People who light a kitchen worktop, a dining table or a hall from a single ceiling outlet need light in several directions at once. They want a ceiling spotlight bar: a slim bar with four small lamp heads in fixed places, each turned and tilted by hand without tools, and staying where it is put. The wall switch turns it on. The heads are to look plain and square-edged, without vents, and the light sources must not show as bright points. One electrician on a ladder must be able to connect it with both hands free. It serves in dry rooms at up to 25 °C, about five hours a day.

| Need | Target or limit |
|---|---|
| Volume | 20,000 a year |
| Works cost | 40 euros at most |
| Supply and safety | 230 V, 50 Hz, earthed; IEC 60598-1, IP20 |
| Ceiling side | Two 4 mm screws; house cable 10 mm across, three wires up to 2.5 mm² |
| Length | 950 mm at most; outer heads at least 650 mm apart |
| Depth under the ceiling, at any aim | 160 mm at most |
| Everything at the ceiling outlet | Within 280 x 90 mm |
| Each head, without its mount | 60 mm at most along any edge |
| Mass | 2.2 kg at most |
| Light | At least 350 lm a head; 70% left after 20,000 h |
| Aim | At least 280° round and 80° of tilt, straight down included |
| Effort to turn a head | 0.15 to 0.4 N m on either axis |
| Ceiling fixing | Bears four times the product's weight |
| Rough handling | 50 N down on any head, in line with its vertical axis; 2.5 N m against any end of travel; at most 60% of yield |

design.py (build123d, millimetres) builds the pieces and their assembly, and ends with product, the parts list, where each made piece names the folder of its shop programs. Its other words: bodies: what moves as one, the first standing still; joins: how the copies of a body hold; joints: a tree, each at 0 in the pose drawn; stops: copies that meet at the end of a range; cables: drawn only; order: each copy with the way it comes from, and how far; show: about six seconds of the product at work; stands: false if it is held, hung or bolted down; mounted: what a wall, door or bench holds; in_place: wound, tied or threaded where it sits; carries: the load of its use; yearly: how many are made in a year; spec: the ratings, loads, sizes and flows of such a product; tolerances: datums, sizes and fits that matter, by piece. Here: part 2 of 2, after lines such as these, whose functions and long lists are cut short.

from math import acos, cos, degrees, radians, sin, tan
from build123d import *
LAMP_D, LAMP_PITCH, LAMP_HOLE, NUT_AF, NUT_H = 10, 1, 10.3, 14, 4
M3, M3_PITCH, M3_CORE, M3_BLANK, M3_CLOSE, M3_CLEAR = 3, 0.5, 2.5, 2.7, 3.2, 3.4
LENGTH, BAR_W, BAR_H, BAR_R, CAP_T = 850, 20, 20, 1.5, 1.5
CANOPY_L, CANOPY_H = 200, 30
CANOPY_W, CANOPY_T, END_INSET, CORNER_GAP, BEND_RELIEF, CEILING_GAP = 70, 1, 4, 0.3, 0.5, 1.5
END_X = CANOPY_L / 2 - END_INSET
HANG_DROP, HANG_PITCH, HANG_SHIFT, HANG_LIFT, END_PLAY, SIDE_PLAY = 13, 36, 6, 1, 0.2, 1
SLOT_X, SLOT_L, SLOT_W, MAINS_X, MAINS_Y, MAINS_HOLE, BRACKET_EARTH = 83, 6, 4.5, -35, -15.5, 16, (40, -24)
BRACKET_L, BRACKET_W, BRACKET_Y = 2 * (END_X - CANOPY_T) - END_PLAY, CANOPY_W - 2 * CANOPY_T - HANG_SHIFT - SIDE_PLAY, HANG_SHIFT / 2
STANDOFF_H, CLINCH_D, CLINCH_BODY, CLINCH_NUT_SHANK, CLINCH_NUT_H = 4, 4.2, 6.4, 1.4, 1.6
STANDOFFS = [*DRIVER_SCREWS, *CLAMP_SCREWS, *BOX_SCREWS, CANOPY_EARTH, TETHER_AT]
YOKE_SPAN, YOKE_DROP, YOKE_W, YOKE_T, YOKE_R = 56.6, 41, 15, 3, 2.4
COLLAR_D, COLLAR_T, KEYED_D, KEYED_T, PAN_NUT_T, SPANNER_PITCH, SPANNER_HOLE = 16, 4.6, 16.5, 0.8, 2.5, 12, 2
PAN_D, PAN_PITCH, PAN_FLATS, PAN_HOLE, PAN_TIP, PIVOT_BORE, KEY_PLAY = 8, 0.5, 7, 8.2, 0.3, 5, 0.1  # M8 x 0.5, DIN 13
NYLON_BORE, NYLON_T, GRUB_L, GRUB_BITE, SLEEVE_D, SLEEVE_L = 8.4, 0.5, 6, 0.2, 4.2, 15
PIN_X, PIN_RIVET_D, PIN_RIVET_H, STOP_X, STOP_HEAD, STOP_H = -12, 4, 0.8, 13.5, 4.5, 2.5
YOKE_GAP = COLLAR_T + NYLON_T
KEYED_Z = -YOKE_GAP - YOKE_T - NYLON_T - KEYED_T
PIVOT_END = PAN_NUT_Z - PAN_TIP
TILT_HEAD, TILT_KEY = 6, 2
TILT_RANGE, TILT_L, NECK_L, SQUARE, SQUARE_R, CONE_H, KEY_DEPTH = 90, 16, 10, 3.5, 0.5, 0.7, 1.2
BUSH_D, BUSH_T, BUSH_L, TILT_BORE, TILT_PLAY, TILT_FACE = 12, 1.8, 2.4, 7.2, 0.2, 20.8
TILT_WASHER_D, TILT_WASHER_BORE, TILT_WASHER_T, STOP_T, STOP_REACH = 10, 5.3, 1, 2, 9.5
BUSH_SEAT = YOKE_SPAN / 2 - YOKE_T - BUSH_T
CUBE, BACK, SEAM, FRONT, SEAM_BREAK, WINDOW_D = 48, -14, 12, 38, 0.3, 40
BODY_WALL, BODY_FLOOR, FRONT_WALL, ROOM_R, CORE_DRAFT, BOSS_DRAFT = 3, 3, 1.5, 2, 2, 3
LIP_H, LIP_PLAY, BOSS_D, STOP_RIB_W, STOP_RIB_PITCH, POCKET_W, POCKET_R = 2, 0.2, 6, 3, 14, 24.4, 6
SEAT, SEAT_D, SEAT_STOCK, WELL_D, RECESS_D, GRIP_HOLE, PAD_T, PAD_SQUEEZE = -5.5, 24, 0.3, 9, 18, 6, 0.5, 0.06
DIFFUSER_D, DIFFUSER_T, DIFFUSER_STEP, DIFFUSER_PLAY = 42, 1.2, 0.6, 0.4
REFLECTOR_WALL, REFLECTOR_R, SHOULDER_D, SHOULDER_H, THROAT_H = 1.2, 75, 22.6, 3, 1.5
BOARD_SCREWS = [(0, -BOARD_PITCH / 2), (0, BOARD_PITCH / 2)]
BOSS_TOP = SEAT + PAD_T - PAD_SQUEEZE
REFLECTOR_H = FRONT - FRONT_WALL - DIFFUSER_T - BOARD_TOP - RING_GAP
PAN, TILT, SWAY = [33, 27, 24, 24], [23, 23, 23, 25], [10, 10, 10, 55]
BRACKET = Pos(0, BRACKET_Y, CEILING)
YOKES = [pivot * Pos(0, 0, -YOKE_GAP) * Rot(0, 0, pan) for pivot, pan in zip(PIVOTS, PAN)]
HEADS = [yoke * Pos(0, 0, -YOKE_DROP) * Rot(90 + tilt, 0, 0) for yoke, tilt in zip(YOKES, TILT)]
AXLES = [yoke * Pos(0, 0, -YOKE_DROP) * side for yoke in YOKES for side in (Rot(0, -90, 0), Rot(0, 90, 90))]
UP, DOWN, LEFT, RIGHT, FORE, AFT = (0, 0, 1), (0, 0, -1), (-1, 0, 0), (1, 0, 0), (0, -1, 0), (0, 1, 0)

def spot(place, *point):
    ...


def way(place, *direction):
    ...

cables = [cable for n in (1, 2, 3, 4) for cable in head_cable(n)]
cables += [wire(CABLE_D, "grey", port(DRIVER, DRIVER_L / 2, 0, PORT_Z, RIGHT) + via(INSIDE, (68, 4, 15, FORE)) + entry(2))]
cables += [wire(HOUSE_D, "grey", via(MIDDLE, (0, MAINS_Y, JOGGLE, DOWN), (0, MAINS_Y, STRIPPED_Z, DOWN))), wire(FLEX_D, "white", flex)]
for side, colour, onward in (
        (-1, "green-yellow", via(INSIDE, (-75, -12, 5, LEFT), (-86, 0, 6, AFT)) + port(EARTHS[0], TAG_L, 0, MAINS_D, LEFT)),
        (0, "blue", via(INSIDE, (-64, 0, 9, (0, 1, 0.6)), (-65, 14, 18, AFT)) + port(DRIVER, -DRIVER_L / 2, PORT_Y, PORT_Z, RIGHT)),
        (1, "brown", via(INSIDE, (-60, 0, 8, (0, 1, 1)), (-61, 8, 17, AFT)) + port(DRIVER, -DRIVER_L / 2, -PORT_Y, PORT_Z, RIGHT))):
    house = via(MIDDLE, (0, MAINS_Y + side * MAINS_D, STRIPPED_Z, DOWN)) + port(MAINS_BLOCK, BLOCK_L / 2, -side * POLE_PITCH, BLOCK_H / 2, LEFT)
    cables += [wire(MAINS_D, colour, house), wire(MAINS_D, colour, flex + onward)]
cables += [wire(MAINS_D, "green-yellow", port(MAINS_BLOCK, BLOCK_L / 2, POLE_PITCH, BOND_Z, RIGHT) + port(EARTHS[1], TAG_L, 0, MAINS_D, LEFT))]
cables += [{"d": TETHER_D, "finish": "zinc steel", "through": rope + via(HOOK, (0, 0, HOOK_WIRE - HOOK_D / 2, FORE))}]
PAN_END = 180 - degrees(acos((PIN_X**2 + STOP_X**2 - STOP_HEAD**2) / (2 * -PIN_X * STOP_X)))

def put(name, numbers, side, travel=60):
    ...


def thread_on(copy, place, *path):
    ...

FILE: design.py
def group(first, steps, side):
    return [{"group": first, "steps": [{"put": [first]}, *steps]}, {"put": ["@" + first], "from": side, "travel": 60}]


PAN_NUT = "Pan nut, thread lock"
TILT_STACK = ("Tilt friction washer", "Stop washer", "Tilt disc spring", "Tilt nut")
bodies, joints, stops, heads = {"frame": []}, [], [], []
# Standoffs and clinch nuts are clinched: the sheet flows into a knurl and groove on their shanks
joins = [[f"Clinch standoff-{n}", "Canopy-1" if n <= len(STANDOFFS) else "Ceiling bracket-1", "press"] for n in range(1, 10)]

joins += [[f"Clinch nut-{n}", "Ceiling bracket-1", "press"] for n in range(1, 7)]
joins += [[f"End cap-{n}", "Bar-1", "press"] for n in (1, 2)] + [[f"Blanking cap-{n}", "Bar-1", "snap"] for n in range(1, 7)]
joins += [["Tether hook-1", "Ceiling bracket-1", "linked"], ["Mains plug-1", "Terminal block-1", "snap"]]
# Silver-brazed with preform rings, in a jig whose pegs turn each pivot's tapped hole to the back; then plated as one
joins += [[f"{name}-{n + 1}", "Bar-1", "solder"] for name, count in (("Post", 2), ("Pan pivot", 4), ("Stop stud", 4)) for n in range(count)]
for n, (pan, tilt, yoke_at, head_at) in enumerate(zip(PAN, TILT, YOKES, HEADS), 1):
    pair, beam, rear = (2 * n - 1, 2 * n), way(head_at, *UP), way(head_at, *DOWN)
    bodies[f"yoke {n}"] = [f"Yoke-{n}", f"Stop pin-{n}", *(f"{name}-{k}" for name in ("Tilt screw", "Tilt bush", *TILT_STACK) for k in pair)]
    bodies[f"head {n}"] = [f"{name}-{n}" for name in ("Head body", "Head front", "Cord grip", "Thermal pad", "LED board", "O-ring", "Reflector", "Diffuser")]
    bodies[f"head {n}"] += [f"{name}-{k}" for name in ("Board screw", "Head screw") for k in pair]
    joins += [[f"Stop pin-{n}", f"Yoke-{n}", "stake"], [f"Cord grip-{n}", f"Head body-{n}", "snap"]]
    pan_range, tilt_range = [-PAN_END - pan, PAN_END - pan], [-tilt, TILT_RANGE - tilt]
    joints += [{"name": f"pan {n}", "type": "hinge", "on": "frame", "moves": f"yoke {n}", "at": spot(yoke_at), "axis": UP,
                "range": pan_range, "holds_by": [f"Pan friction washer-{2 * n}", f"Yoke-{n}"]},
               {"name": f"tilt {n}", "type": "hinge", "on": f"yoke {n}", "moves": f"head {n}", "at": spot(head_at), "axis": way(head_at, *RIGHT),
                "range": tilt_range, "holds_by": [f"Tilt friction washer-{2 * n}", f"Head body-{n}"]}]
    stops += [{"joint": f"pan {n}", "at": end, "between": [f"Stop pin-{n}", f"Stop stud-{n}"]} for end in pan_range]
    stops += [{"joint": f"tilt {n}", "at": end, "between": [f"Head body-{n}", f"Stop washer-{k}"]} for end in tilt_range for k in pair]
    # Each head is hung in its yoke and its drag set while it is still open and empty.
    inside = [*(put("Tilt bush", [k], way(AXLES[k - 1], *UP)) for k in pair), *group(f"Yoke-{n}", [put("Stop pin", [n], UP)], UP),
              *(put("Tilt screw", [k], way(AXLES[k - 1], *UP)) for k in pair),
              *(thread_on(f"{name}-{k}", head_at, (inward, 0, 0), (0, 0, 60)) for k, inward in zip(pair, (12, -12)) for name in TILT_STACK),
              put("Cord grip", [n], rear), put("Thermal pad", [n], beam), put("LED board", [n], beam), put("Board screw", pair, beam),
              *(put(name, [n], beam) for name in ("O-ring", "Reflector", "Diffuser", "Head front")), put("Head screw", pair, rear)]
    pan_stack = (f"Pan friction washer-{2 * n}", f"Pan washer-{n}", f"Pan disc spring-{n}", f"{PAN_NUT}-{n}")  # strung on the cable first
    heads += [put("Pan friction washer", pair[:1], DOWN), *group(f"Head body-{n}", inside, DOWN),
              *(thread_on(copy, yoke_at, (0, 0, -5.5), (0, 60, 0)) for copy in pan_stack)]


def made(folder, material, finish, **more):
    return {"folder": folder, "material": material, "finish": finish, **more}


def bought(name, material, finish, **more):
    return {"bought": name, "material": material, "finish": finish, **more}


def thread(d, pitch, z0, z1, male=False):
    return [{"male": male, "d": d, "pitch": pitch, "from": [0, 0, z0], "to": [0, 0, z1]}]


def face(band, *at):
    return {"at": at, "place": band}


# These keep the squeeze of pad and O-ring, the play of the journals, the stop washer on its square, and the bracket inside the canopy.
SEAM_FACE, LIP, WINDOW_RIM = (0, CUBE / 2 - 1, SEAM), CUBE / 2 - FRONT_WALL - LIP_PLAY, WINDOW_D / 2 + 0.5

tolerances = {
    "Head body": {"datums": [SEAM_FACE, (0, LIP, SEAM + 0.5), (LIP, 0, SEAM + 0.5)],
                  "features": [{**face(0.03, SEAT_D / 2 - 1, 0, SEAT), "ra": 1.6}, *(face(0.03, BOSS_D / 2 - 0.5, y, BOSS_TOP) for _, y in BOARD_SCREWS),
                               *(face(0.1, s * x, TILT_WASHER_D / 2, 0) for s in (-1, 1) for x in (TILT_FACE, BUSH_SEAT))]},
    "Head front": {"datums": [SEAM_FACE], "features": [face(0.08, WINDOW_RIM, 0, FRONT - FRONT_WALL)]},
    "Reflector": {"datums": [(0, WINDOW_RIM, REFLECTOR_H)], "features": [face(0.1, SHOULDER_D / 2 - 0.5, 0, 0)]},
    "Diffuser": {"datums": [(0, WINDOW_RIM, DIFFUSER_T / 2)], "features": [face(0.08, 0, WINDOW_RIM, -DIFFUSER_T / 2)]},
    "Tilt screw": {"datums": [(TILT_KEY, 0, 0)], "features": [face(0.15, M3 / 2, 0, -NECK_L)]},
    "Tilt bush": {"datums": [(TILT_WASHER_D / 2, 0, 0)], "features": [face(0.08, TILT_WASHER_D / 2, 0, BUSH_T)]},
    "Pan pivot": {"datums": [(COLLAR_D / 2 - 1, 0, -COLLAR_T)], "features": [{"at": (0, -PAN_D / 2, -YOKE_GAP), "size": "h10", "ra": 1.6}]},
    "Yoke": {"datums": [(YOKE_T - YOKE_SPAN / 2, SQUARE, -YOKE_DROP), (-PIN_X, 0, 0)],
             "features": [{"at": (PAN_HOLE / 2, 0, -YOKE_T / 2), "size": "H12"}, face(0.4, YOKE_SPAN / 2 - YOKE_T, SQUARE, -YOKE_DROP)]},
    "Canopy": {"datums": [(0, 0, 0), (CANOPY_T - END_X, 0, CANOPY_H / 2)], "features": [face(0.6, END_X - CANOPY_T, 0, CANOPY_H / 2)]},
    "Ceiling bracket": {"datums": [(-BRACKET_L / 2, 0, -HANG_DROP), (SLOT_X, 10, 0)], "features": [face(0.6, BRACKET_L / 2, 0, -HANG_DROP)]},
}

SATIN, BRUSHED = "#b4b4b4 satin nickel", "#cccccc brushed aluminium"
BLOCK = "3-way plug-in screw terminal block, earth first, to 2.5 mm2, 250 V"

product = {
    "name": "Ceiling bar with four cube LED spotlights",
    "yearly": 20000,
    "pieces": {
        "Bar": made("bar", "mild steel S235", SATIN),
        "End cap": made("end_cap", "ABS", "chrome"),
        "Post": made("post", "mild steel S235", "bright nickel"),
        "Mirror plate": made("mirror_plate", "steel DC01", "chrome"),
        "Canopy": made("canopy", "steel DC01", SATIN),
        "Ceiling bracket": made("ceiling_bracket", "mild steel S235", "zinc steel"),
        "Pan pivot": made("pan_pivot", "mild steel S235", "bright nickel", threads=thread(PAN_D, PAN_PITCH, PIVOT_END, KEYED_Z, male=True)),
        "Pan washer": made("pan_washer", "stainless steel 304", "stainless steel"),
        PAN_NUT: made("pan_nut", "brass C360", "bright nickel", threads=thread(PAN_D, PAN_PITCH, 0, PAN_NUT_T)),
        "Yoke": made("yoke", "structural steel S355", SATIN),
        "Stop pin": made("stop_pin", "cold-heading steel C10C", SATIN, set=True),
        "Stop stud": made("stop_stud", "cold-heading steel C10C", "bright nickel"),
        "Tilt screw": made("tilt_screw", "bolt steel 23MnB4", SATIN),
        "Tilt bush": made("tilt_bush", "acetal (POM)", "black plastic"),
        "Stop washer": made("stop_washer", "structural steel S355", "zinc steel"),
        "Head body": made("head_body", "aluminium A380", BRUSHED),
        "Head front": made("head_front", "aluminium A380", BRUSHED),
        "Diffuser": made("diffuser", "PC", "#fff8e8 frosted plastic"),
        "Reflector": made("reflector", "PC", "white plastic"),
        "LED board": made("led_board", "FR4", "white"),
        "Thermal pad": made("thermal_pad", "silicone", "grey silicone"),  # soft ceramic-filled sheet of 3 W/mK
        **{name: {"bought": "ISO7045 M3x6"} for name in ("Driver screw", "Earth screw", "Tether screw", "Clamp screw", "Board screw")},
        **{name: {"bought": "ISO7045 M3x8"} for name in ("Canopy screw", "Block screw")},
        "Head screw": {"bought": "ISO7045 M3x30"},
        # Each nut is set against a torque gauge until its axis holds 0.3 N m; the head's weight and its cable ask about 0.04.
        # That takes 115 N of the pan spring and 85 N of each tilt spring: 0.2 of their 0.5 and 0.35 of travel.
        "Pan disc spring": bought("disc spring DIN 2093 C16, 16 x 8.2 x 0.4", "spring steel", "blackened steel"),
        "Tilt disc spring": bought("disc spring 10 x 3.2 x 0.3", "spring steel", "blackened steel"),
        "Tilt nut": {"bought": "ISO10511 M3"},
        "Pan friction washer": bought("nylon washer 8.4 x 16 x 0.5", "PA6", "white plastic"),
        "Tilt friction washer": {"bought": "NYLON M5"},
        "O-ring": bought("ORING 19x2.5", "silicone", "white silicone"),  # 50 Shore A: it presses with about 50 N
        "Canopy washer": bought("large washer ISO 7093 M10", "steel", "zinc steel"),
        "Canopy nut": bought("flat hexagon lamp nut M10x1, 14 across flats x 4", "steel", "zinc steel", threads=thread(LAMP_D, LAMP_PITCH, 0, NUT_H)),
        "Toothed washer": bought("toothed lock washer DIN 6798 A3.2", "spring steel", "zinc steel"),
        "Clinch standoff": bought("self-clinching standoff M3x4, knurled shank", "steel", "zinc steel", threads=thread(M3, M3_PITCH, -CANOPY_T, STANDOFF_H)),
        "Clinch nut": bought("self-clinching nut M3, knurled shank", "steel", "zinc steel", threads=thread(M3, M3_PITCH, -CLINCH_NUT_SHANK, CLINCH_NUT_H)),
        "Cord grip": bought("snap-in strain-relief bushing, 6 mm hole, 3.2 mm cable", "PA6", "grey plastic"),
        "Cable sleeve": bought("silicone sleeve 3.2 x 4.2 x 15", "silicone", "grey silicone"),
        "Cord grip screw": bought(f"nylon grub screw DIN 551 M3x{GRUB_L}", "PA6", "grey plastic", threads=thread(M3, M3_PITCH, 0, GRUB_L, male=True)),
        "Cord clamp": bought("cord clamp bar, holes 14 apart", "PA6", "white plastic"),
        "Blanking cap": bought("snap-in blanking cap for a 12 mm hole", "PA6", "grey plastic"),
        "Grommet": bought("rubber grommet for a 16 mm hole, 11 mm bore", "rubber", "black rubber"),
        # The driver is ordered with its own fuse, and with short-circuit and thermal protection.
        "Driver": bought("isolated SELV constant-current LED driver, 230 V AC in, 500 mA 30-45 V DC out, 22.5 W", "PC V0", "white plastic", grams=80),
        "Terminal block": bought(BLOCK, "PA6 V0", "white plastic", grams=10),
        "Mains plug": bought(BLOCK, "PA6 V0", "white plastic", grams=8),
        "Junction box": bought("closed junction box with cord grips, one inlet and four outlets in series, 60 V DC", "PA6 V0", "black plastic", grams=12),
        "Earth tag": bought("crimp ring terminal M3, earth", "copper", "tin"),
        "Tether eyelet": bought("right-angle crimp eyelet M3 for 1 mm steel rope", "steel", "zinc steel"),
        "Tether hook": bought("spring snap ring, 9 x 1.5 wire", "spring steel", "zinc steel"),
    },
    "bodies": bodies,
    "joins": joins,
    "joints": joints,
    "stops": stops,
    "cables": cables,
    "order": [
        {"put": ["Bar-1"]}, put("Post", [1, 2], UP), put("Pan pivot", range(1, 5), DOWN), put("Stop stud", range(1, 5), DOWN), *heads,
        # Each cable goes straight up through its pivot and the hole over it; its sleeve is slid down it, and its loop is gauged and gripped.
        # Its end is then pushed along the bar to the hole beside the post and hooked up the post from there, and the holes are capped.
        put("Cable sleeve", range(1, 5), UP), put("Cord grip screw", range(1, 5), AFT), put("Blanking cap", range(1, 7), UP),
        put("End cap", [1], LEFT), put("End cap", [2], RIGHT),
        put("Mirror plate", [1], UP), *group("Canopy-1", [put("Clinch standoff", range(1, 9), UP)], UP),
        put("Canopy washer", [1, 2], UP), put("Canopy nut", [1, 2], UP), put("Driver", [1], UP), put("Driver screw", [1, 2], UP),
        put("Junction box", [1], UP), put("Block screw", [3, 4], UP), put("Cord clamp", [1], UP), put("Clamp screw", [1, 2], UP),
        put("Earth tag", [1], UP), put("Tether eyelet", [1], UP), put("Toothed washer", [1, 3], UP), put("Earth screw", [1], UP), put("Tether screw", [1], UP),
        # On site the bare bracket is fixed and wired; the lamp is hooked on by its wire, plugged in and lifted onto the screws.
        {"group": "bracket", "steps": [
            {"put": ["Ceiling bracket-1"]}, put("Clinch nut", [1, 2], RIGHT), put("Clinch nut", [3, 4], LEFT), put("Clinch nut", [5, 6], UP),
            put("Clinch standoff", [9], DOWN), put("Grommet", [1], UP), put("Terminal block", [1], DOWN), put("Block screw", [1, 2], DOWN),
            *(put(name, [2], DOWN) for name in ("Earth tag", "Toothed washer", "Earth screw")),
            put("Canopy screw", [1, 2], LEFT), put("Canopy screw", [3, 4], RIGHT),
            {"put": ["Tether hook-1"], "in_place": "opened"}, thread_on("Mains plug-1", BRACKET, (-8, 0, 0), (0, 0, -40))]},
        thread_on("@bracket", BRACKET, (0, 0, -HANG_LIFT), (0, -HANG_SHIFT, 0), (0, 0, 60))],
    "show": [{"light": True, "seconds": 1},
             {"move": {"pan 1": -90, "tilt 2": 65, "tilt 3": 30, "pan 4": 45}, "seconds": 1.5},
             {"move": {"pan 1": 80, "tilt 1": 25, "pan 2": -40, "tilt 2": -15, "pan 3": -80, "pan 4": -125, "tilt 4": 40}, "seconds": 2},
             {"move": {joint["name"]: 0 for joint in joints}, "seconds": 1.5}],
    "tolerances": tolerances,
    "stands": False,
    "mounted": ["Ceiling bracket-1"],  # by the installer's two screws, over the ceiling outlet
    "carries": [{"on": ["Bar-1"], "newtons": 86}],  # the proof load: four times the weight at the 2.2 kg limit
    "spec": {"volts": 230, "watts": 18, "ip": 20, "size": [LENGTH, None, None], "grams": 2100,
             "loads": [{"on": "Head body-1", "newtons": 50, "way": DOWN, "at": spot(HEADS[0])},
                       {"joint": "pan 1", "newton_metres": 2.5}, {"joint": "tilt 1", "newton_metres": 2.5}]},
}
